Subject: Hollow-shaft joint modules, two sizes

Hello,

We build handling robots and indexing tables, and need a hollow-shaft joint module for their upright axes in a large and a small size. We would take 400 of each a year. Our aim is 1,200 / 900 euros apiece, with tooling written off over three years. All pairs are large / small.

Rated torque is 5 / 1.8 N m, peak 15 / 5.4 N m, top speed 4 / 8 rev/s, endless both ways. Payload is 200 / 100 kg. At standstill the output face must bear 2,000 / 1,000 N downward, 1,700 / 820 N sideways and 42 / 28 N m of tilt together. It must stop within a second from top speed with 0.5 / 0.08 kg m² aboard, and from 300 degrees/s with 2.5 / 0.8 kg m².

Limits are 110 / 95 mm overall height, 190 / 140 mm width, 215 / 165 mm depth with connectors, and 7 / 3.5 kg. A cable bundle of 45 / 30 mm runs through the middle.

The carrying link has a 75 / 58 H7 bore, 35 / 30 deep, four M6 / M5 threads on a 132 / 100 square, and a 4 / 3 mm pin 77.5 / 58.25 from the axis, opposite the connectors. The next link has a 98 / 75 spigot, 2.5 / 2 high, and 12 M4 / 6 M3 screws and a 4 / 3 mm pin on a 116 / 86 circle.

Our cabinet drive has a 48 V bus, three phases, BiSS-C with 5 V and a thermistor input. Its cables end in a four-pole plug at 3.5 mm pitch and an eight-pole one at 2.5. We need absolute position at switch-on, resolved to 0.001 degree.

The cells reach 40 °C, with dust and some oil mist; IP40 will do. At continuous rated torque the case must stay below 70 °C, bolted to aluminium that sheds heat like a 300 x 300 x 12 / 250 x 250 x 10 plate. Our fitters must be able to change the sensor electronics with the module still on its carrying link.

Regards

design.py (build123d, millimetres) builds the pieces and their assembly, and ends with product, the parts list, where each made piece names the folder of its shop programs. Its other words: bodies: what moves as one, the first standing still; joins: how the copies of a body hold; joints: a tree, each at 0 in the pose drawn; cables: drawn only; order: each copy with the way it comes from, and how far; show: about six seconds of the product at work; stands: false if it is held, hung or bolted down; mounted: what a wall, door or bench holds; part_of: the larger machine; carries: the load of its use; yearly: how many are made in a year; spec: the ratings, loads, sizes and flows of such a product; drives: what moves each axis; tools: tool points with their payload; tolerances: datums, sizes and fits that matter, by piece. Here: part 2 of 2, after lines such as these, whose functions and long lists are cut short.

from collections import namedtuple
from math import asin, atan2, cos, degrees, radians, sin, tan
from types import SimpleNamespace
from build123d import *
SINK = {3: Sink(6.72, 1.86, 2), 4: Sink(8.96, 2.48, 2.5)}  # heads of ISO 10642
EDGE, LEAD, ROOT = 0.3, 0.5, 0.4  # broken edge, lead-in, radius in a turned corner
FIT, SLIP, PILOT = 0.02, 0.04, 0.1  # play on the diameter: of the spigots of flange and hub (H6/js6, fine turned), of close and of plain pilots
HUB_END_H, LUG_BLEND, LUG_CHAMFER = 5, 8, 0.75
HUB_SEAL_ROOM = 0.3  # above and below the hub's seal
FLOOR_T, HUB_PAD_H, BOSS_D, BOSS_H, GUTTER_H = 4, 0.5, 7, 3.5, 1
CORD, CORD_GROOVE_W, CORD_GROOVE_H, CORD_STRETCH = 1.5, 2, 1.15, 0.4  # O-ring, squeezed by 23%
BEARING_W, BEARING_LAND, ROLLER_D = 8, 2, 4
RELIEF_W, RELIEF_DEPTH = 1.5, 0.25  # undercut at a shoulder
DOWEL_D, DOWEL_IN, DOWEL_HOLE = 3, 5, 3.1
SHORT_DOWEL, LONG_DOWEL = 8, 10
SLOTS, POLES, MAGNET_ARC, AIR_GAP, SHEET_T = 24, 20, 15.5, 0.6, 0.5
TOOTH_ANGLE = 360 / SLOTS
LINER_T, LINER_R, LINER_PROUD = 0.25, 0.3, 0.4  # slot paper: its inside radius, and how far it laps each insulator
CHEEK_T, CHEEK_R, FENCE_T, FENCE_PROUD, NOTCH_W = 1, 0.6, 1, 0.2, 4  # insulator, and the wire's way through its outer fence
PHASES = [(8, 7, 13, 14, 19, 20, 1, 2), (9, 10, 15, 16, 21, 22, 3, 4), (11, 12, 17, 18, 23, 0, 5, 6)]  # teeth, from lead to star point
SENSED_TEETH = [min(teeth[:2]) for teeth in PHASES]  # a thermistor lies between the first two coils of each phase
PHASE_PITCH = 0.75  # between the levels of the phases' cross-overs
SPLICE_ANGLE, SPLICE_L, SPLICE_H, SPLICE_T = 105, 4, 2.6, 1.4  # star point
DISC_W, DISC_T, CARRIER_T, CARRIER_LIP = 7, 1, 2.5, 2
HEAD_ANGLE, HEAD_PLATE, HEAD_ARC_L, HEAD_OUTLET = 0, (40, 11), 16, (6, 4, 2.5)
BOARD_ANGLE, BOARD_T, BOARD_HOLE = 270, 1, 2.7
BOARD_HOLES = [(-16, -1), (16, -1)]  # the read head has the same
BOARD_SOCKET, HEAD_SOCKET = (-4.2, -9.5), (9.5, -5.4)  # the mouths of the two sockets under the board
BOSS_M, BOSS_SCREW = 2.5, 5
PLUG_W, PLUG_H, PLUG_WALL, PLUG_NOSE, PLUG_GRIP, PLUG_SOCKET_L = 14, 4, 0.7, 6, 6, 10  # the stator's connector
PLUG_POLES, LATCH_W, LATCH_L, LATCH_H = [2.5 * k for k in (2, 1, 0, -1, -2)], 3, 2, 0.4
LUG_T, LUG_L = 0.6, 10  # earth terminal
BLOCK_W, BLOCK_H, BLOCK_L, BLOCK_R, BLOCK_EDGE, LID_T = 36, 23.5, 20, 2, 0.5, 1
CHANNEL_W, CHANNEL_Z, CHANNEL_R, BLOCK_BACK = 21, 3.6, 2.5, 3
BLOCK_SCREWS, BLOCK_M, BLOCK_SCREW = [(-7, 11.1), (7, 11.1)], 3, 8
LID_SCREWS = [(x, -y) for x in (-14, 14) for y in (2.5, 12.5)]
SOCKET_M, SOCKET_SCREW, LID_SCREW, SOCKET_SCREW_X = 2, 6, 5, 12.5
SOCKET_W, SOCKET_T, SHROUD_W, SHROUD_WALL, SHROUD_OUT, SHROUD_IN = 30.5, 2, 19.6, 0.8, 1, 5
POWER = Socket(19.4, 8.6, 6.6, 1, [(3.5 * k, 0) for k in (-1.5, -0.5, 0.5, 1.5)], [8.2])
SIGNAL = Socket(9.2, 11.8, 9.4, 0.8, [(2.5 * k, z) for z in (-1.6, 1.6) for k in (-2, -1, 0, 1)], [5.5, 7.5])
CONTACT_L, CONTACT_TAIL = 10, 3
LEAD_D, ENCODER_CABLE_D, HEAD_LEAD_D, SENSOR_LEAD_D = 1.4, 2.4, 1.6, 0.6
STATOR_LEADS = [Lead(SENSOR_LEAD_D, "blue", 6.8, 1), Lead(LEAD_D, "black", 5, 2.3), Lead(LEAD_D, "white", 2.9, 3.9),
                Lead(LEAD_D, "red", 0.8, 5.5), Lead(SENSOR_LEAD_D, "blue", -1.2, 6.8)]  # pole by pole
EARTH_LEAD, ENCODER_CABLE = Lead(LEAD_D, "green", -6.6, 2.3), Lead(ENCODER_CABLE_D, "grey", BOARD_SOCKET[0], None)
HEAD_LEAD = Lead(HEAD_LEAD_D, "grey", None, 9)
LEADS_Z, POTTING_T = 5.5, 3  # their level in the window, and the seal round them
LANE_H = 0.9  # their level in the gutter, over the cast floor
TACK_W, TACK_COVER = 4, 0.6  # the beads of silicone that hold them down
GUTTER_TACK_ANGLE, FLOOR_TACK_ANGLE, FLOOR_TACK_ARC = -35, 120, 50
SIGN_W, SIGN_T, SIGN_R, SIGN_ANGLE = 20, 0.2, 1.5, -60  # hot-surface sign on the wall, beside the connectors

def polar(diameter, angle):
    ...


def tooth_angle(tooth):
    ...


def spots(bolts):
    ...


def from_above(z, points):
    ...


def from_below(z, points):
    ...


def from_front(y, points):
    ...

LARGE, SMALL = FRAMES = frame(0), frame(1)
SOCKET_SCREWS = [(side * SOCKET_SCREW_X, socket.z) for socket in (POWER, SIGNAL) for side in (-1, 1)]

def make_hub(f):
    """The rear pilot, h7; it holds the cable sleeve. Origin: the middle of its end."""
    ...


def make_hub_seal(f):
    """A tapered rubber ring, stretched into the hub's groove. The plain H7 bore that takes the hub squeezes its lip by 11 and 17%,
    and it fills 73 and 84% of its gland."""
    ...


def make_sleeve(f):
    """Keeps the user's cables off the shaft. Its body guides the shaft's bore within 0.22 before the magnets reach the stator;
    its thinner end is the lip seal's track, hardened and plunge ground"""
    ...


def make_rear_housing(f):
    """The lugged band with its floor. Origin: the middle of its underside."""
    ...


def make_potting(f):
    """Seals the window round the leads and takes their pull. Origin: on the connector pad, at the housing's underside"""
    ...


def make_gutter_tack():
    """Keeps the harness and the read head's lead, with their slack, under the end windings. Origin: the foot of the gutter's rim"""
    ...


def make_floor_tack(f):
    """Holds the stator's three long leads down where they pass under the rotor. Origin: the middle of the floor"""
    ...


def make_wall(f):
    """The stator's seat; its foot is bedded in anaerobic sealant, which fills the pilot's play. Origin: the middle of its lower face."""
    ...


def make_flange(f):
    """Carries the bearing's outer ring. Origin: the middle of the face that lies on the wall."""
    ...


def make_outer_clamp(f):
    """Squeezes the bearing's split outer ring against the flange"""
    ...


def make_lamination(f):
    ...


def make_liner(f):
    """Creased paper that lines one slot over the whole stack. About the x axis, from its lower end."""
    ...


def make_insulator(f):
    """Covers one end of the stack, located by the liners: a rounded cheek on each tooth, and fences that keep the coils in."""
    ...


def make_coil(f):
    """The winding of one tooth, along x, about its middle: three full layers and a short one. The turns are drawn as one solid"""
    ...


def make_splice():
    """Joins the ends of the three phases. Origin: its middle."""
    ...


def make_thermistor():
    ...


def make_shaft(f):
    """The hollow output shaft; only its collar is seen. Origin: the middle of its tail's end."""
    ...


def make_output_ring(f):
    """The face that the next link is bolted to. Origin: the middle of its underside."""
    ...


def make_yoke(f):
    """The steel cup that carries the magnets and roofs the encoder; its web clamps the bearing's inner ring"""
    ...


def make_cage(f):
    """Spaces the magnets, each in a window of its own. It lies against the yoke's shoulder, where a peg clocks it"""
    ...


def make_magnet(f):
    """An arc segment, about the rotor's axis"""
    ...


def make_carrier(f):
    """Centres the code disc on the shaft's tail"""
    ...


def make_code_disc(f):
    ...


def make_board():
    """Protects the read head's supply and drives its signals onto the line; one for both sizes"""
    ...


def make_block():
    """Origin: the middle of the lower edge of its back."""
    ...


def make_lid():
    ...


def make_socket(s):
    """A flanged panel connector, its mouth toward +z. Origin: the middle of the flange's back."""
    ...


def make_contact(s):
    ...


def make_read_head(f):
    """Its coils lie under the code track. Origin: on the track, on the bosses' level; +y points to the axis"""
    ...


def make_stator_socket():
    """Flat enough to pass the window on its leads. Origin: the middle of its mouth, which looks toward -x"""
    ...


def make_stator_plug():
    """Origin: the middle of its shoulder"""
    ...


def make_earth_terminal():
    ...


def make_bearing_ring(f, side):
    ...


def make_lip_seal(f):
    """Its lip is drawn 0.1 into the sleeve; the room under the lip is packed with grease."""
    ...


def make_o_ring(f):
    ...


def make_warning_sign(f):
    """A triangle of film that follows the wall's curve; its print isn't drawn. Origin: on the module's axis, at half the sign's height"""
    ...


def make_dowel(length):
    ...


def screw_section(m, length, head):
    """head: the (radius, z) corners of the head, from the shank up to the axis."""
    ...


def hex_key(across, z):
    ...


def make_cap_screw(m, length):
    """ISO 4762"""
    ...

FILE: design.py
def make_countersunk_screw(m, length):
    """ISO 10642"""
    with BuildPart() as screw:
        revolve(screw_section(m, length, [(m / 2, -SINK[m].h), (SINK[m].d / 2, 0), (0, 0)]), Axis.Z)
        extrude(hex_key(SINK[m].key, 0), amount=-0.7 * SINK[m].h, mode=Mode.SUBTRACT)
    return screw.part


def make_button_screw(m, length):
    """ISO 7380"""
    d, h = {2.5: (4.7, 1.4)}[m]
    with BuildPart() as screw:
        revolve(screw_section(m, length, [(m / 2, 0), (d / 2, 0), (d / 2, 0.15 * h), (0.45 * d, 0.45 * h), (0.22 * d, h), (0, h)]), Axis.Z)
        extrude(hex_key(1.5, h), amount=-0.7 * h, mode=Mode.SUBTRACT)
    return screw.part


def make_pan_screw(m, length):
    """ISO 7045"""
    d, h = {2: (4, 1.6), 3: (5.6, 2.4)}[m]
    with BuildPart() as screw:
        revolve(screw_section(m, length, [(m / 2, 0), (d / 2, 0), (d / 2, h), (0, h)]), Axis.Z)
        fillet(screw.edges().sort_by(Axis.Z)[-1], 0.55 * h)
        with BuildSketch(Plane.XY.offset(h)):
            Rectangle(0.55 * d, 0.12 * d)
            Rectangle(0.12 * d, 0.55 * d)
        extrude(amount=-0.55 * h, mode=Mode.SUBTRACT)
    return screw.part


# ---------------------------------------------------------------- where the copies stand
def fixed(f, z=0):
    return f.place * Pos(0, 0, z)


def turning(f, z=0):
    return f.place * Pos(0, 0, z) * Rot(0, 0, f.pose)


def on_block(f):
    return fixed(f, f.z_block) * Pos(0, -f.pad_y, 0)


def socket_place(f, s):
    return on_block(f) * from_front(-BLOCK_L, [(0, s.z)])[0]


def copies(part, base, places):
    return [base * place * part for place in places]


def laminations(f):
    return copies(make_lamination(f), fixed(f, f.z_stack), [Pos(0, 0, k * SHEET_T) for k in range(f.sheets)])


def liners(f):
    return copies(make_liner(f), fixed(f, f.z_stack - LINER_PROUD), PolarLocations(0, SLOTS).locations)


def insulators(f):
    return copies(make_insulator(f), fixed(f), from_below(f.z_stack, [(0, 0)]) + from_above(f.z_stack_top, [(0, 0)]))


def coils(f):
    return copies(make_coil(f), fixed(f, f.z_stack + f.stack_h / 2), PolarLocations(f.coil_r, SLOTS, TOOTH_ANGLE / 2).locations)


def magnets(f):
    return copies(make_magnet(f), turning(f, f.z_stack), PolarLocations(0, POLES).locations)


def cap_screws(bolts, base, way):
    return copies(make_cap_screw(bolts.m, bolts.length), base, way(0, spots(bolts)))


def clamp_screws(f):
    return copies(make_countersunk_screw(f.outer_bolts.m, f.outer_bolts.length), fixed(f), from_below(f.z_clamp, spots(f.outer_bolts)))


def boss_screws(f, clamped, bosses):
    return copies(make_button_screw(BOSS_M, BOSS_SCREW), fixed(f), from_above(f.z_boss + clamped, bosses))


def on_track(f, angle):
    return fixed(f, f.z_boss) * Rot(0, 0, angle + 90) * Pos(0, -f.track_d / 2)


def short_dowels(f):
    """In the wall's foot, in its top, the stator's key, and in the output ring."""
    places = (from_below(f.z_wall + DOWEL_IN, [f.rear_dowel]) + from_above(f.z_flange - DOWEL_IN, [f.flange_dowel])
              + from_above(f.z_wall, [f.key_at]))
    dowel = make_dowel(SHORT_DOWEL)
    return copies(dowel, fixed(f), places) + copies(dowel, turning(f), from_below(f.z_ring + DOWEL_IN, [f.ring_dowel]))


def contacts(f, s):
    return copies(make_contact(s), socket_place(f, s), from_above(-SHROUD_IN - CONTACT_TAIL, s.pins))


def both(each):
    return [copy for f in FRAMES for copy in each(f)]


if __name__ == "__main__":
    L, S = LARGE, SMALL
    assembly = Compound(children=[
        fixed(L, L.hub_h) * make_rear_housing(L),  # Large rear housing-1
        fixed(L) * make_hub(L),  # Large hub-1
        fixed(L, HUB_END_H + HUB_SEAL_ROOM) * make_hub_seal(L),  # Large hub seal-1
        fixed(L, L.z_sleeve) * make_sleeve(L),  # Large sleeve-1
        fixed(L, L.z_wall) * make_wall(L),  # Large wall-1
        fixed(L, L.z_flange) * make_flange(L),  # Large flange-1
        fixed(L, L.z_flange + CORD_GROOVE_H / 2) * make_o_ring(L),  # Large O-ring-1
        fixed(L, L.z_bearing) * make_bearing_ring(L, 1),  # Large bearing outer ring-1
        fixed(L, L.z_clamp) * make_outer_clamp(L),  # Large outer clamp ring-1
        *laminations(L),  # Large stator lamination
        *liners(L),  # Large slot liner
        *insulators(L),  # Large insulator
        *coils(L),  # Large coil
        on_track(L, HEAD_ANGLE) * make_read_head(L),  # Large read head-1
        fixed(L, L.hub_h) * Pos(0, -L.pad_y) * make_potting(L),  # Large lead seal-1
        fixed(L, L.z_floor) * make_floor_tack(L),  # Large floor tack-1
        fixed(L, L.z_flange - L.wall_h / 2) * Rot(0, 0, SIGN_ANGLE) * make_warning_sign(L),  # Large warning sign-1
        turning(L, L.z_tail) * make_shaft(L),  # Large shaft-1
        turning(L, L.z_ring) * make_output_ring(L),  # Large output ring-1
        turning(L, L.z_seal) * make_lip_seal(L),  # Large lip seal-1
        turning(L, L.z_bearing) * make_bearing_ring(L, -1),  # Large bearing inner ring-1
        turning(L, L.z_stack) * make_yoke(L),  # Large rotor yoke-1
        turning(L, L.z_stack) * make_cage(L),  # Large magnet cage-1
        *magnets(L),  # Large magnet
        turning(L, L.z_disc) * make_carrier(L),  # Large encoder carrier-1
        turning(L, L.z_disc) * make_code_disc(L),  # Large code disc-1
        *cap_screws(L.rear_bolts, fixed(L, L.z_rear_seat), from_below),  # Large housing screw
        *cap_screws(L.flange_bolts, fixed(L, L.z_flange_seat), from_above),  # Large flange screw
        *clamp_screws(L),  # Large clamp ring screw
        *cap_screws(L.rotor_bolts, turning(L, L.z_bearing - L.web_t), from_below),  # Large rotor screw
        *cap_screws(L.ring_bolts, turning(L, L.z_ring_seat), from_above),  # Large output screw
        fixed(S, S.hub_h) * make_rear_housing(S),  # Small rear housing-1
        fixed(S) * make_hub(S),  # Small hub-1
        fixed(S, HUB_END_H + HUB_SEAL_ROOM) * make_hub_seal(S),  # Small hub seal-1
        fixed(S, S.z_sleeve) * make_sleeve(S),  # Small sleeve-1
        fixed(S, S.z_wall) * make_wall(S),  # Small wall-1
        fixed(S, S.z_flange) * make_flange(S),  # Small flange-1
        fixed(S, S.z_flange + CORD_GROOVE_H / 2) * make_o_ring(S),  # Small O-ring-1
        fixed(S, S.z_bearing) * make_bearing_ring(S, 1),  # Small bearing outer ring-1
        fixed(S, S.z_clamp) * make_outer_clamp(S),  # Small outer clamp ring-1
        *laminations(S),  # Small stator lamination
        *liners(S),  # Small slot liner
        *insulators(S),  # Small insulator
        *coils(S),  # Small coil
        on_track(S, HEAD_ANGLE) * make_read_head(S),  # Small read head-1
        fixed(S, S.hub_h) * Pos(0, -S.pad_y) * make_potting(S),  # Small lead seal-1
        fixed(S, S.z_floor) * make_floor_tack(S),  # Small floor tack-1
        fixed(S, S.z_flange - S.wall_h / 2) * Rot(0, 0, SIGN_ANGLE) * make_warning_sign(S),  # Small warning sign-1
        turning(S, S.z_tail) * make_shaft(S),  # Small shaft-1
        turning(S, S.z_ring) * make_output_ring(S),  # Small output ring-1
        turning(S, S.z_seal) * make_lip_seal(S),  # Small lip seal-1
        turning(S, S.z_bearing) * make_bearing_ring(S, -1),  # Small bearing inner ring-1
        turning(S, S.z_stack) * make_yoke(S),  # Small rotor yoke-1
        turning(S, S.z_stack) * make_cage(S),  # Small magnet cage-1
        *magnets(S),  # Small magnet
        turning(S, S.z_disc) * make_carrier(S),  # Small encoder carrier-1
        turning(S, S.z_disc) * make_code_disc(S),  # Small code disc-1
        *cap_screws(S.rear_bolts, fixed(S, S.z_rear_seat), from_below),  # Small housing screw
        *cap_screws(S.flange_bolts, fixed(S, S.z_flange_seat), from_above),  # Small flange screw
        *clamp_screws(S),  # Small clamp ring screw
        *cap_screws(S.rotor_bolts, turning(S, S.z_bearing - S.web_t), from_below),  # Small rotor screw
        *cap_screws(S.ring_bolts, turning(S, S.z_ring_seat), from_above),  # Small output screw
        *[on_block(f) * make_block() for f in FRAMES],  # Connector block
        *[on_block(f) * Pos(0, 0, BLOCK_H) * make_lid() for f in FRAMES],  # Block lid
        *[socket_place(f, POWER) * make_socket(POWER) for f in FRAMES],  # Power connector
        *[socket_place(f, SIGNAL) * make_socket(SIGNAL) for f in FRAMES],  # Signal connector
        *both(lambda f: contacts(f, POWER)),  # Power contact
        *both(lambda f: contacts(f, SIGNAL)),  # Signal contact
        *[on_track(f, BOARD_ANGLE) * make_board() for f in FRAMES],  # Encoder board
        *both(lambda f: copies(make_thermistor(), fixed(f), from_above(f.z_stack - CHEEK_T, f.thermistors))),  # Thermistor
        *[fixed(f, f.z_plug) * Pos(0, f.plug_y) * make_stator_socket() for f in FRAMES],  # Stator socket
        *[fixed(f, f.z_plug) * Pos(0, f.plug_y) * make_stator_plug() for f in FRAMES],  # Stator plug
        *[fixed(f, f.z_crossover) * Rot(0, 0, SPLICE_ANGLE) * Pos(f.crossover_r, 0) * make_splice() for f in FRAMES],  # Star point splice
        *[fixed(f, f.z_boss) * Pos(f.earth_at) * make_earth_terminal() for f in FRAMES],  # Earth terminal
        *[fixed(f, f.z_floor - GUTTER_H) * Rot(0, 0, GUTTER_TACK_ANGLE) * Pos(f.rim_r, 0) * make_gutter_tack() for f in FRAMES],  # Gutter tack
        *both(short_dowels),  # Dowel
        *both(lambda f: copies(make_dowel(LONG_DOWEL), turning(f), from_below(f.z_bearing + DOWEL_IN, [f.rotor_dowel]))),  # Rotor dowel
        *both(lambda f: cap_screws(f.hub_bolts, fixed(f, f.z_floor + HUB_PAD_H), from_above)),  # Hub screw
        *both(lambda f: cap_screws(f.carrier_bolts, turning(f, f.z_tail - CARRIER_T), from_below)),  # Carrier screw
        *both(lambda f: boss_screws(f, LUG_T, [f.earth_at])),  # Earth screw
        *both(lambda f: boss_screws(f, BOARD_T, f.board_bosses)),  # Board screw
        *both(lambda f: boss_screws(f, BOARD_T, f.head_bosses)),  # Read head screw
        *both(lambda f: copies(make_pan_screw(BLOCK_M, BLOCK_SCREW), on_block(f), from_front(-BLOCK_BACK, BLOCK_SCREWS))),  # Block screw
        *both(lambda f: copies(make_pan_screw(SOCKET_M, SOCKET_SCREW), on_block(f), from_front(-BLOCK_L - SOCKET_T, SOCKET_SCREWS))),  # Connector screw
        *both(lambda f: copies(make_pan_screw(SOCKET_M, LID_SCREW), on_block(f), from_above(BLOCK_H + LID_T, LID_SCREWS))),  # Lid screw
    ])


# ---------------------------------------------------------------- the product
def one(f, piece):
    """The only copy of a piece that belongs to this frame size."""
    return f"{f.name} {piece}-1"


def own(f, piece, count):
    return [f"{f.name} {piece}-{k + 1}" for k in range(count)]


def shared(f, piece, count=1):
    """This module's copies of a piece that both sizes use."""
    return [f"{piece}-{FRAMES.index(f) * count + k + 1}" for k in range(count)]


def point(f, *at):
    return [round(v, 3) for v in (f.place * Pos(*at)).position]


def way(f, *along):
    return [round(v, 5) for v in Vector(*along).normalized().rotate(Axis.Z, f.facing)]


def made(name, material, finish):
    return {name: {"folder": name.lower().replace(" ", "_"), "material": material, "finish": finish}}


def cap(bolts, finish="blackened steel"):
    return {"bought": f"ISO4762 M{bolts.m}x{bolts.length}", "finish": finish}


def pan(m, length, finish="zinc steel"):
    return {"bought": f"ISO7045 M{m}x{length}", "finish": finish}


def silicone(grams):
    return {"bought": "neutral-cure silicone potting compound", "material": "silicone", "finish": "black rubber", "grams": grams}


def own_pieces(f):
    n, large = f.name, f is LARGE
    bearing = f"crossed roller bearing RA{f.bearing_id}08UU {f.bearing_id}x{f.bearing_od}x{BEARING_W}, sealed, preloaded"
    return {
        **made(f"{n} rear housing", "aluminium A356", "#202124 paint"),
        **made(f"{n} hub", "steel C45", "zinc steel"),
        **made(f"{n} hub seal", "rubber NBR", "#77777a rubber"),
        **made(f"{n} sleeve", "stainless steel 420", "stainless steel"),
        **made(f"{n} wall", "aluminium 6061-T6", "black anodised"),
        **made(f"{n} flange", "steel C45", "zinc steel"),
        **made(f"{n} outer clamp ring", "alloy steel 42CrMo4", "blackened steel"),
        **made(f"{n} stator lamination", "electrical steel M400-50A", "steel"),
        **made(f"{n} insulator", "PA6-GF30 V0", "#e6dfc8 plastic"),
        **made(f"{n} slot liner", "aramid paper", "#efe6cc plastic"),
        **made(f"{n} shaft", "alloy steel 42CrMo4", "polished steel"),
        **made(f"{n} output ring", "steel C45", "blackened steel"),
        **made(f"{n} rotor yoke", "mild steel S235", "zinc steel"),
        **made(f"{n} magnet cage", "PA12", "black plastic"),
        **made(f"{n} encoder carrier", "aluminium 6061-T6", "aluminium"),
        f"{n} bearing outer ring": {"bought": bearing, "material": "bearing steel 100Cr6", "finish": "steel", "grams": 80 if large else 65},
        f"{n} bearing inner ring": {"bought": bearing, "material": "bearing steel 100Cr6", "finish": "steel", "grams": 40 if large else 35},
        f"{n} O-ring": {"bought": f"ORING {f.spigot_d:g}x{CORD}", "material": "rubber NBR"},
        f"{n} lip seal": {"bought": f"rotary shaft seal G{f.sleeve_d}x{f.seal_d}x{f.seal_h} NBR", "material": "rubber NBR",
                          "finish": "black rubber", "grams": 7 if large else 4},
        f"{n} coil": {"bought": f"enamelled copper wire {f.wire} grade 2, {sum(f.layers)} turns", "material": "copper", "finish": "copper",
                      "grams": 9.2 if large else 4.2},
        f"{n} magnet": {"bought": f"NdFeB N42SH arc magnet {f.rotor_d}x{f.yoke_d:g}x{f.stack_h:g}, nickel plated", "finish": "nickel",
                        "grams": 7.4 if large else 3.3},
        f"{n} code disc": {"bought": f"code disc {f.track_d - DISC_W}x{f.track_d + DISC_W} of an inductive absolute kit encoder",
                           "material": "stainless steel 304", "finish": "chrome", "grams": 14 if large else 11},
        f"{n} read head": {"bought": f"potted read head of an inductive absolute kit encoder, track {f.track_d}, 20 bit, BiSS-C at logic level, "
                                     "5 V 0.12 A, 115 C, with lead and JST SH plug", "material": "FR4", "finish": "black plastic", "grams": 3},
        f"{n} lead seal": silicone(0.3),
        f"{n} floor tack": silicone(0.6),
        f"{n} warning sign": {"bought": f"self-adhesive hot-surface sign ISO 7010 W017, polyester film, {SIGN_W} mm a side, 120 C",
                              "material": "PET", "finish": "#f2c200 plastic", "grams": 0.1},
        f"{n} clamp ring screw": {"bought": f"ISO10642 M{f.outer_bolts.m}x{f.outer_bolts.length}"},
        f"{n} housing screw": cap(f.rear_bolts),
        f"{n} flange screw": cap(f.flange_bolts, "zinc steel"),
        f"{n} rotor screw": cap(f.rotor_bolts),
        f"{n} output screw": cap(f.ring_bolts),
    }


POWER_CONNECTOR = "keyed panel connector, 4 tinned pins at 3.5 pitch with crimp contacts, 160 V 12 A"
SIGNAL_CONNECTOR = "keyed panel connector, 8 gold-plated pins at 2.5 pitch with crimp contacts, 50 V 3 A"
BOSS_SCREW_SOLD = {"bought": f"ISO7380 M{BOSS_M}x{BOSS_SCREW}", "finish": "zinc steel"}
SHARED_PIECES = {
    **made("Connector block", "aluminium 6061-T6", "#1c1d1f anodised"),
    **made("Block lid", "aluminium 5052-H32", "#1c1d1f anodised"),
    **made("Encoder board", "FR4", "green"),
    "Power connector": {"bought": POWER_CONNECTOR, "material": "PBT-GF30 V0", "finish": "black plastic", "grams": 1.4},
    "Power contact": {"bought": POWER_CONNECTOR, "material": "brass C260", "finish": "tin", "grams": 0.1},
    "Signal connector": {"bought": SIGNAL_CONNECTOR, "material": "PBT-GF30 V0", "finish": "black plastic", "grams": 1.9},
    "Signal contact": {"bought": SIGNAL_CONNECTOR, "material": "brass C260", "finish": "gold", "grams": 0.1},
    "Thermistor": {"bought": "PTC thermistor 90 C, bead of a DIN 44082 triplet", "material": "glass", "finish": "black plastic", "grams": 0.1},
    "Stator socket": {"bought": "keyed wire-to-wire socket, 5 poles at 2.5 pitch, 10 A", "material": "PA6 V0", "finish": "white plastic", "grams": 0.7},
    "Stator plug": {"bought": "keyed and latched plug, 5 poles at 2.5 pitch, 10 A", "material": "PA6 V0", "finish": "white plastic", "grams": 0.7},
    "Star point splice": {"bought": "insulated crimp splice for enamelled wire, 0.5 to 1.5 mm2", "material": "brass C260", "finish": "tin", "grams": 0.1},
    "Earth terminal": {"bought": "ring terminal M2.5 for 0.5 mm2, tinned", "material": "copper", "finish": "tin", "grams": 0.3},
    "Gutter tack": silicone(0.1),
    "Dowel": {"bought": f"ISO2338 {DOWEL_D}x{SHORT_DOWEL}"},
    "Rotor dowel": {"bought": f"ISO2338 {DOWEL_D}x{LONG_DOWEL}"},
    "Hub screw": cap(LARGE.hub_bolts),
    "Carrier screw": cap(LARGE.carrier_bolts),
    "Earth screw": BOSS_SCREW_SOLD,
    "Board screw": BOSS_SCREW_SOLD,
    "Read head screw": BOSS_SCREW_SOLD,
    "Block screw": pan(BLOCK_M, BLOCK_SCREW),
    "Connector screw": pan(SOCKET_M, SOCKET_SCREW, "dark grey steel"),
    "Lid screw": pan(SOCKET_M, LID_SCREW, "dark grey steel"),
}


def rotor_body(f):
    pieces = ("shaft", "output ring", "lip seal", "bearing inner ring", "rotor yoke", "magnet cage", "encoder carrier", "code disc")
    return [*(one(f, piece) for piece in pieces), *own(f, "magnet", POLES), *own(f, "rotor screw", f.rotor_bolts.count),
            *own(f, "output screw", f.ring_bolts.count), *shared(f, "Carrier screw", f.carrier_bolts.count),
            *shared(f, "Rotor dowel"), shared(f, "Dowel", 4)[3]]


def joins(f):
    """Every screw is set with medium threadlocker. The bearing's rings slide onto their seats; clamp ring and yoke hold them."""
    sheets, (lower, upper), windings = own(f, "stator lamination", f.sheets), own(f, "insulator", 2), own(f, "coil", SLOTS)
    rear_dowel, flange_dowel, key, ring_dowel = shared(f, "Dowel", 4)
    housing, wall, shaft = one(f, "rear housing"), one(f, "wall"), one(f, "shaft")
    return [
        *([a, b, "glue"] for a, b in zip(sheets, sheets[1:])),  # bonding varnish
        *([sheet, wall, "glue"] for k, sheet in enumerate(sheets) if f.z_wall + LEAD <= f.z_stack + k * SHEET_T < f.z_stack_top - RELIEF_W - LEAD),
        [key, wall, "glue"], [lower, sheets[0], "glue"], [upper, sheets[-1], "glue"],
        # The wound stator is vacuum impregnated, which fills the needle's lanes between the phases; the resin isn't drawn
        *([coil, lower, "glue"] for coil in windings), *([liner, coil, "glue"] for liner, coil in zip(own(f, "slot liner", SLOTS), windings)),
        *([bead, windings[tooth], "glue"] for bead, tooth in zip(shared(f, "Thermistor", len(PHASES)), SENSED_TEETH)),
        [*shared(f, "Star point splice"), lower, "glue"],
        [one(f, "lead seal"), housing, "glue"], [*shared(f, "Stator socket"), housing, "glue"],  # silicone
        [one(f, "floor tack"), housing, "glue"], [*shared(f, "Gutter tack"), housing, "glue"],
        [one(f, "warning sign"), wall, "glue"],  # its own adhesive
        [*shared(f, "Stator plug"), *shared(f, "Stator socket"), "snap"],
        *([piece, one(f, "rotor yoke"), "glue"] for piece in (one(f, "magnet cage"), *own(f, "magnet", POLES))),
        [one(f, "code disc"), one(f, "encoder carrier"), "glue"],
        [one(f, "sleeve"), one(f, "hub"), "glue"],  # retaining compound
        # The seal's rubber case is oversize as sold, and the dowels are m6 in reamed holes; both are drawn at nominal size
        [one(f, "lip seal"), shaft, "press"], [rear_dowel, wall, "press"], [flange_dowel, wall, "press"],
        [ring_dowel, one(f, "output ring"), "press"], [*shared(f, "Rotor dowel"), shaft, "press"],
    ]


def tolerances(f):
    """The bearing's journal, and the two spigots that centre the shaft on the read head and on the sleeve."""
    fits = {
        "shaft": (f.journal_d, f.z_bearing + BEARING_W / 2 - f.z_tail, "js5"),
        "flange": (f.spigot_d - FIT, -f.spigot_h / 2, "js6"),
        "wall": (f.spigot_d, f.z_flange - f.spigot_h / 2 - f.z_wall, "H6"),
        "hub": (f.hub_spigot_d - FIT, f.hub_h + FLOOR_T / 2, "js6"),
        "rear housing": (f.hub_spigot_d, FLOOR_T / 2, "H6"),
    }
    return {f"{f.name} {piece}": {"features": [{"at": [d / 2, 0, round(z, 2)], "size": size}]} for piece, (d, z, size) in fits.items()}


def order(f):
    """Both connectors come with their harness, whose plugs go in through the window while the rear housing lies open. The stator
    is plugged in through its own bore. The rotor comes last, down the sleeve, let in by two screws in the flange's jacking threads."""
    up, down, front = [0, 0, 1], [0, 0, -1], way(f, 0, -1, 0)
    rear_dowel, flange_dowel, key, ring_dowel = shared(f, "Dowel", 4)
    sheets, (lower, upper) = own(f, "stator lamination", f.sheets), own(f, "insulator", 2)

    def put(names, direction=None, travel=40):
        step = {"put": [names] if isinstance(names, str) else names}
        return {**step, "from": direction, "travel": travel} if direction else step

    def group(name, *steps):
        return {"group": f"{f.name} {name}", "steps": list(steps)}

    def bring(name, direction, travel):
        return put(f"@{f.name} {name}", direction, travel)

    return [
        put(one(f, "rear housing"), up, 120),
        group("hub", put(one(f, "hub")), put(one(f, "sleeve"), up, 20), put(one(f, "hub seal"), down, 15)),
        bring("hub", down, 80), put(shared(f, "Hub screw", f.hub_bolts.count), up, 80),
        put(shared(f, "Connector block"), front, 20), put(shared(f, "Block screw", len(BLOCK_SCREWS)), front),
        put(shared(f, "Signal connector") + shared(f, "Signal contact", len(SIGNAL.pins)), front, 20),
        put(shared(f, "Power connector") + shared(f, "Power contact", len(POWER.pins)), front, 20),
        put(shared(f, "Connector screw", len(SOCKET_SCREWS)), front, 15),
        put(one(f, "read head"), up, 70), put(shared(f, "Read head screw", len(BOARD_HOLES)), up, 70),
        put(shared(f, "Encoder board"), up, 70), put(shared(f, "Board screw", len(BOARD_HOLES)), up, 70),
        put(shared(f, "Earth terminal"), up, 70), put(shared(f, "Earth screw"), up, 70), put(shared(f, "Stator socket"), up, 70),
        {"put": [one(f, "lead seal")], "in_place": "poured"}, {"put": shared(f, "Gutter tack"), "in_place": "poured"},
        put(shared(f, "Block lid"), up, 10), put(shared(f, "Lid screw", len(LID_SCREWS)), up, 10),
        group("stator", put(sheets[0]), *(put(sheet, up, 5) for sheet in sheets[1:]), put(own(f, "slot liner", SLOTS), up, 30),
              put(lower, down, 10), put(upper, up, 10), {"put": own(f, "coil", SLOTS), "in_place": "wound"},
              put(shared(f, "Thermistor", len(PHASES)), down, 15), put(shared(f, "Star point splice"), down, 10), put(key, way(f, *f.key_at, 0), 10)),
        group("shell", put(one(f, "wall")), bring("stator", down, 50), put(rear_dowel, down, 15), put(flange_dowel, up, 15)),
        bring("shell", up, 70), put(own(f, "housing screw", f.rear_bolts.count), down, 60),
        {"put": shared(f, "Stator plug"), "path": [[(PLUG_NOSE + 1) * v for v in way(f, -1, 0, 0)], [0, 0, 70]]},
        {"put": [one(f, "floor tack")], "in_place": "poured"},
        group("rotor", put(one(f, "rotor yoke")), put(one(f, "magnet cage"), down),
              *(put(magnet, way(f, *polar(2, f.pose + MAGNET_ARC / 2 + k * 360 / POLES), 0), 10) for k, magnet in enumerate(own(f, "magnet", POLES)))),
        group("code wheel", put(one(f, "encoder carrier")), put(one(f, "code disc"), down, 10)),
        group("spindle", put(one(f, "flange")), put([one(f, "bearing outer ring"), one(f, "bearing inner ring")], down, 20),
              put(one(f, "outer clamp ring"), down, 15), put(own(f, "clamp ring screw", f.outer_bolts.count), down, 15),
              put(one(f, "shaft"), up, 60), put(shared(f, "Rotor dowel"), down), bring("rotor", down, 50),
              put(own(f, "rotor screw", f.rotor_bolts.count), down, 50), bring("code wheel", down, 20),
              put(shared(f, "Carrier screw", f.carrier_bolts.count), down, 20), put(one(f, "O-ring"), down, 50)),
        bring("spindle", up, 60), put(own(f, "flange screw", f.flange_bolts.count), up), put(one(f, "lip seal"), up, 15),
        group("output", put(one(f, "output ring")), put(ring_dowel, down, 15)),
        bring("output", up, 20), put(own(f, "output screw", f.ring_bolts.count), up, 20),
        put(one(f, "warning sign"), way(f, *polar(2, SIGN_ANGLE), 0), 15),
    ]


def wire(f, d, finish, stations):
    return {"d": d, "finish": finish, "through": [["frame", point(f, *at), way(f, *along)] for at, along in stations]}


def cable(f, d, finish, *corners):
    """A lead through corners of the module, each rounded to a little over three diameters."""
    corners = [Vector(c) for c in corners]
    runs = [(b - a).normalized() for a, b in zip(corners, corners[1:])]
    stations = [(corners[0], runs[0])]
    for corner, before, after in zip(corners[1:], runs, runs[1:]):
        reach = max(3.2 * d * tan(radians(before.get_angle(after)) / 2), 0.8)
        stations += [(corner - before * reach, before), (corner + after * reach, after)]
    stations.append((corners[-1], runs[-1]))
    return wire(f, d, finish, stations)


def winding_links(f):
    """Each phase is one wire: across the slot to the neighbouring tooth, then round the outer fence to the next pair of teeth."""
    swing = degrees(1 - f.back_r / f.crossover_r)

    def station(r, angle, z, heading):
        return (*polar(2 * r, angle), z), (*polar(2, angle + heading), 0)

    def across(a, b):
        ends = [Vector(f.back_r - 2, side * f.coil_w / 2, f.z_stack_top).rotate(Axis.Z, tooth_angle(tooth))
                for tooth, side in ((a, 1), (b, -1))]
        return [(end, ends[1] - ends[0]) for end in ends]

    def round_fence(start, end, z):
        return [station(f.back_r, start, z, 0), *(station(f.crossover_r, start + swing + (end - start - swing) * k / 4, z, 90) for k in range(5))]

    links = []
    for level, teeth in enumerate(PHASES):
        z = f.z_crossover + (level - 1) * PHASE_PITCH
        for a, b in zip(teeth[::2], teeth[1::2]):
            links.append(across(a, b) if (b - a) % SLOTS == 1 else across(b, a))
        for a, b in zip(teeth[1::2], teeth[2::2]):
            end = tooth_angle(a + (b - a) % SLOTS)
            links.append([*round_fence(tooth_angle(a), end - swing, z), station(f.back_r, end, z, 180)])
        links.append(round_fence(tooth_angle(teeth[-1]), SPLICE_ANGLE - degrees(SPLICE_L / 2 / f.crossover_r), z))
    return [wire(f, f.wire, "copper", link) for link in links]


def stator_leads(f):
    """From the first coil of each phase, and from both ends of the chain of thermistors, to the stator's plug."""
    coil_z, bead_z, low = f.z_stack - CHEEK_T - f.coil_build, f.z_stack - CHEEK_T, f.z_span

    def from_coil(tooth):
        return [(*polar(2 * (f.back_r - 1), tooth_angle(tooth)), coil_z), (*polar(2 * f.span_r, tooth_angle(tooth)), low)]

    def from_bead(bead, z=low):
        return [(*bead, bead_z), (*bead, z)]

    starts = [from_bead(f.thermistors[0]), *(from_coil(teeth[0]) for teeth in PHASES), from_bead(f.thermistors[-1])]
    return [
        *(cable(f, lead.d, f"{lead.colour} plastic", *start, end, (-PLUG_GRIP, f.plug_y + pole, f.z_plug))
          for lead, start, (_, end), pole in zip(STATOR_LEADS, starts, f.spans, PLUG_POLES)),
        *(cable(f, SENSOR_LEAD_D, "blue plastic", *from_bead(a, low - LEAD_D), *from_bead(b, low - LEAD_D)[::-1])
          for a, b in zip(f.thermistors, f.thermistors[1:])),
    ]

def harness(f):
    """The leads on the rear housing's floor: along the gutter and through the window to the two connectors."""
    lane, window, socket_z = f.z_floor + LANE_H, f.z_block + LEADS_Z, f.z_boss - 1.5
    rim_r, riser_y, tail_y = f.rim_r, -f.pad_y - 7.5, SHROUD_IN + CONTACT_TAIL - BLOCK_L - f.pad_y

    def arc(r, start, end):
        steps = round(abs(end - start) / 18)
        return [(*polar(2 * r, start + (end - start) * k / steps), lane) for k in range(steps + 1)]

    def through_window(lead):
        return [(lead.x, POTTING_T + 1 - f.pad_y, window)]

    def to_power(lead, pin):
        pin_x, z = POWER.pins[pin][0], f.z_block + POWER.z
        return [*through_window(lead), (lead.x, riser_y, window), (pin_x, riser_y, z), (pin_x, tail_y, z)]

    def to_signal(lead, pin):
        pin_x, z = SIGNAL.pins[pin][0], f.z_block + SIGNAL.z + SIGNAL.pins[pin][1]
        return [*through_window(lead), (lead.x, -f.pad_y - BLOCK_BACK - 1, window), (pin_x, tail_y + 2, z), (pin_x, tail_y, z)]

    def tacked_arc(r, start, end):
        half = degrees(TACK_W / 2 / r)
        return arc(r, start, GUTTER_TACK_ANGLE + half) + arc(r, GUTTER_TACK_ANGLE - half, end)

    def in_gutter(lead, start, front, run=arc):
        """From the angle start round to the window, which lies at the angle front."""
        r = rim_r - lead.lane
        return run(r, start, front + degrees(atan2(lead.x, r)))

    def from_socket(lead, pole):
        y = f.plug_y + pole
        return [(PLUG_SOCKET_L, y, f.z_plug), (PLUG_SOCKET_L + 3, y, f.z_plug),
                *in_gutter(lead, degrees(asin(y / (rim_r - lead.lane))), -90, tacked_arc)]

    ends = [(to_signal, 7), (to_power, 3), (to_power, 2), (to_power, 1), (to_signal, 3)]
    board_y, outlet_r = -f.track_d / 2, (f.track_d + HEAD_PLATE[1]) / 2
    (socket_x, socket_y), (head_x, head_y), sweep_r = BOARD_SOCKET, HEAD_SOCKET, rim_r - HEAD_LEAD.lane
    return [
        *(cable(f, lead.d, f"{lead.colour} plastic", *from_socket(lead, pole), *to_pin(lead, pin))
          for lead, pole, (to_pin, pin) in zip(STATOR_LEADS, PLUG_POLES, ends)),
        cable(f, EARTH_LEAD.d, f"{EARTH_LEAD.colour} plastic", (f.earth_x, -LUG_L, f.z_boss), (f.earth_x, -LUG_L - 2, f.z_boss),
              (f.earth_x, -LUG_L - 9, lane), *in_gutter(EARTH_LEAD, 228, 270), *to_power(EARTH_LEAD, 0)),
        cable(f, ENCODER_CABLE.d, f"{ENCODER_CABLE.colour} plastic", (socket_x, board_y + socket_y, socket_z), (socket_x, board_y + socket_y - 1.5, socket_z),
              (socket_x, board_y + socket_y - 7.5, lane), (socket_x, 2 - rim_r, lane), *to_signal(ENCODER_CABLE, 1)),
        cable(f, HEAD_LEAD.d, f"{HEAD_LEAD.colour} plastic", (*polar(2 * outlet_r, HEAD_ANGLE), socket_z),
              *tacked_arc(sweep_r, HEAD_ANGLE, degrees(asin((board_y - 7) / sweep_r))),
              (head_x + 3.5, board_y + head_y, socket_z), (head_x, board_y + head_y, socket_z)),
    ]


product = {
    "name": "Hollow-shaft direct-drive joint module, large and small frame",
    "yearly": 400,
    "part_of": "handling robot or indexing table, as an upright axis",
    "stands": False,
    "mounted": [one(f, "rear housing") for f in FRAMES],
    "pieces": {**own_pieces(LARGE), **own_pieces(SMALL), **SHARED_PIECES},
    "bodies": {"frame": [one(f, "rear housing") for f in FRAMES], **{f"{f.name.lower()} output": rotor_body(f) for f in FRAMES}},
    "joins": both(joins),
    "tolerances": {**tolerances(LARGE), **tolerances(SMALL)},
    "joints": [{"name": f"{f.name.lower()} axis", "type": "hinge", "on": "frame", "moves": f"{f.name.lower()} output",
                "at": point(f, 0, 0, f.z_bearing + BEARING_W / 2), "axis": [0, 0, 1]} for f in FRAMES],
    # Torque = 0.93 x gap field / 1.414 x 48 x turns x current x stack x gap radius, with no gearing:
    # large 1.1 T, 3.15 A: 5.0 N m; small 1.05 T, 2.05 A: 1.8 N m. Peak is three times that, for 2 s.
    # At 100 C a phase has 1.19 and 1.73 ohm and the windings lose 35 and 22 W. Rated torque at top speed takes 17.1 and 18.3 V
    # a phase, of the 19.6 V that a 48 V bus gives.
    # Rated torque holds in air at 40 C, bolted to aluminium of 300 x 300 x 12 and 250 x 250 x 10 or a link that sheds as much heat:
    # 2.4 and 1.65 W/K with the case. With 10 W of iron and friction loss the case stays at 60 C, bearing and windings under 80 C.
    "drives": [{"joint": f"{f.name.lower()} axis", "by": [one(f, "coil"), one(f, "magnet")], "rated": f.rated_nm, "peak": f.peak_nm,
                "speed": f.top_speed, "brake": False} for f in FRAMES],
    # The axis stands upright, so the bearing carries the payload and the motor only turns it. The drive limits the speed to what peak
    # torque stops in 1 s: top speed up to 0.6 and 0.1 kg m2; 340 and 390 deg/s under the full payloads (2.5 and 0.8 kg m2).
    # Under the payload the bearings last 15,000 and 50,000 h at top speed. Thrust, radial load and tilt together are a static limit.
    "tools": [{"on": one(f, "output ring"), "at": point(f, 0, 0, f.z_top), "payload_kg": f.axial_n / 10} for f in FRAMES],
    "carries": [{"on": [one(f, "output ring")], "newtons": f.axial_n} for f in FRAMES],
    # Each module has a servo drive of its own in the cabinet, which is left out; the cables end at the two connectors.
    # Motor rail: the drive's 48 V bus, three phases, 3.15 A rated and 9.5 A peak (small: 2.05 and 6.2 A), on 0.5 mm2 ETFE leads:
    #   power pins 2 to 4 (12 A) - red, white and black lead - stator socket and plug (10 A) - eight coils in series a phase - star point splice.
    #   The coils of a pair are wound in opposite senses, and each pair against the one before. The drive limits the current.
    # Earth: power pin 1 - green lead - ring terminal under a screw of its own on the rear housing.
    # Encoder rail: 5 V 0.15 A from the drive: signal pins 1, 2 (5 V, 0 V), 3, 5 (clock), 6, 7 (data, BiSS-C) - shielded grey cable -
    #   J1 of the board - fuse and line driver - J2 - the read head's own lead.
    # Thermistors: signal pins 4 and 8 - blue leads - stator socket and plug - three in series, one in each phase; any one trips the drive.
    #   They guard the bearing, the seals and the encoder board too, which bear less heat than the winding.
    # Each core of the grey cable has its own pin; it is drawn whole, to one pin, and the plugs of J1 and J2 aren't drawn
    # Stop, category 1: the stop button makes the drive brake at peak torque, and 1 s later opens both channels of its safe torque-off.
    #   Whenever torque is off, by a stop, a fault or loss of power, the drive's normally closed contactor shorts the three phases: that
    #   brakes with 0.7 and 0.15 N m for each rad/s. An upright axis needs no holding brake; a tilted one takes a brake outside. There is no fan.
    "cables": both(harness) + both(stator_leads) + both(winding_links),
    "order": both(order),
    "show": [
        {"move": {"large axis": 90, "small axis": -90}, "seconds": 1},
        {"move": {"large axis": 180, "small axis": -180}, "seconds": 1},
        {"move": {"large axis": 360, "small axis": 180}, "seconds": 2},
        {"move": {"large axis": 0, "small axis": 0}, "seconds": 2},
    ],
    "spec": {
        "grams": 9000,
        "volts": 48,
        "loads": [*({"on": one(f, "output ring"), "newtons": f.radial_n, "way": [1, 0, 0]} for f in FRAMES),
                  *({"on": one(f, "output ring"), "newtons": round(2000 * f.tilt_nm / f.load_bolts.circle), "way": [0, 0, -1],
                     "at": point(f, f.load_bolts.circle / 2, 0, f.z_top)} for f in FRAMES),
                  *({"joint": f"{f.name.lower()} axis", "newton_metres": f.peak_nm} for f in FRAMES)],
    },
}
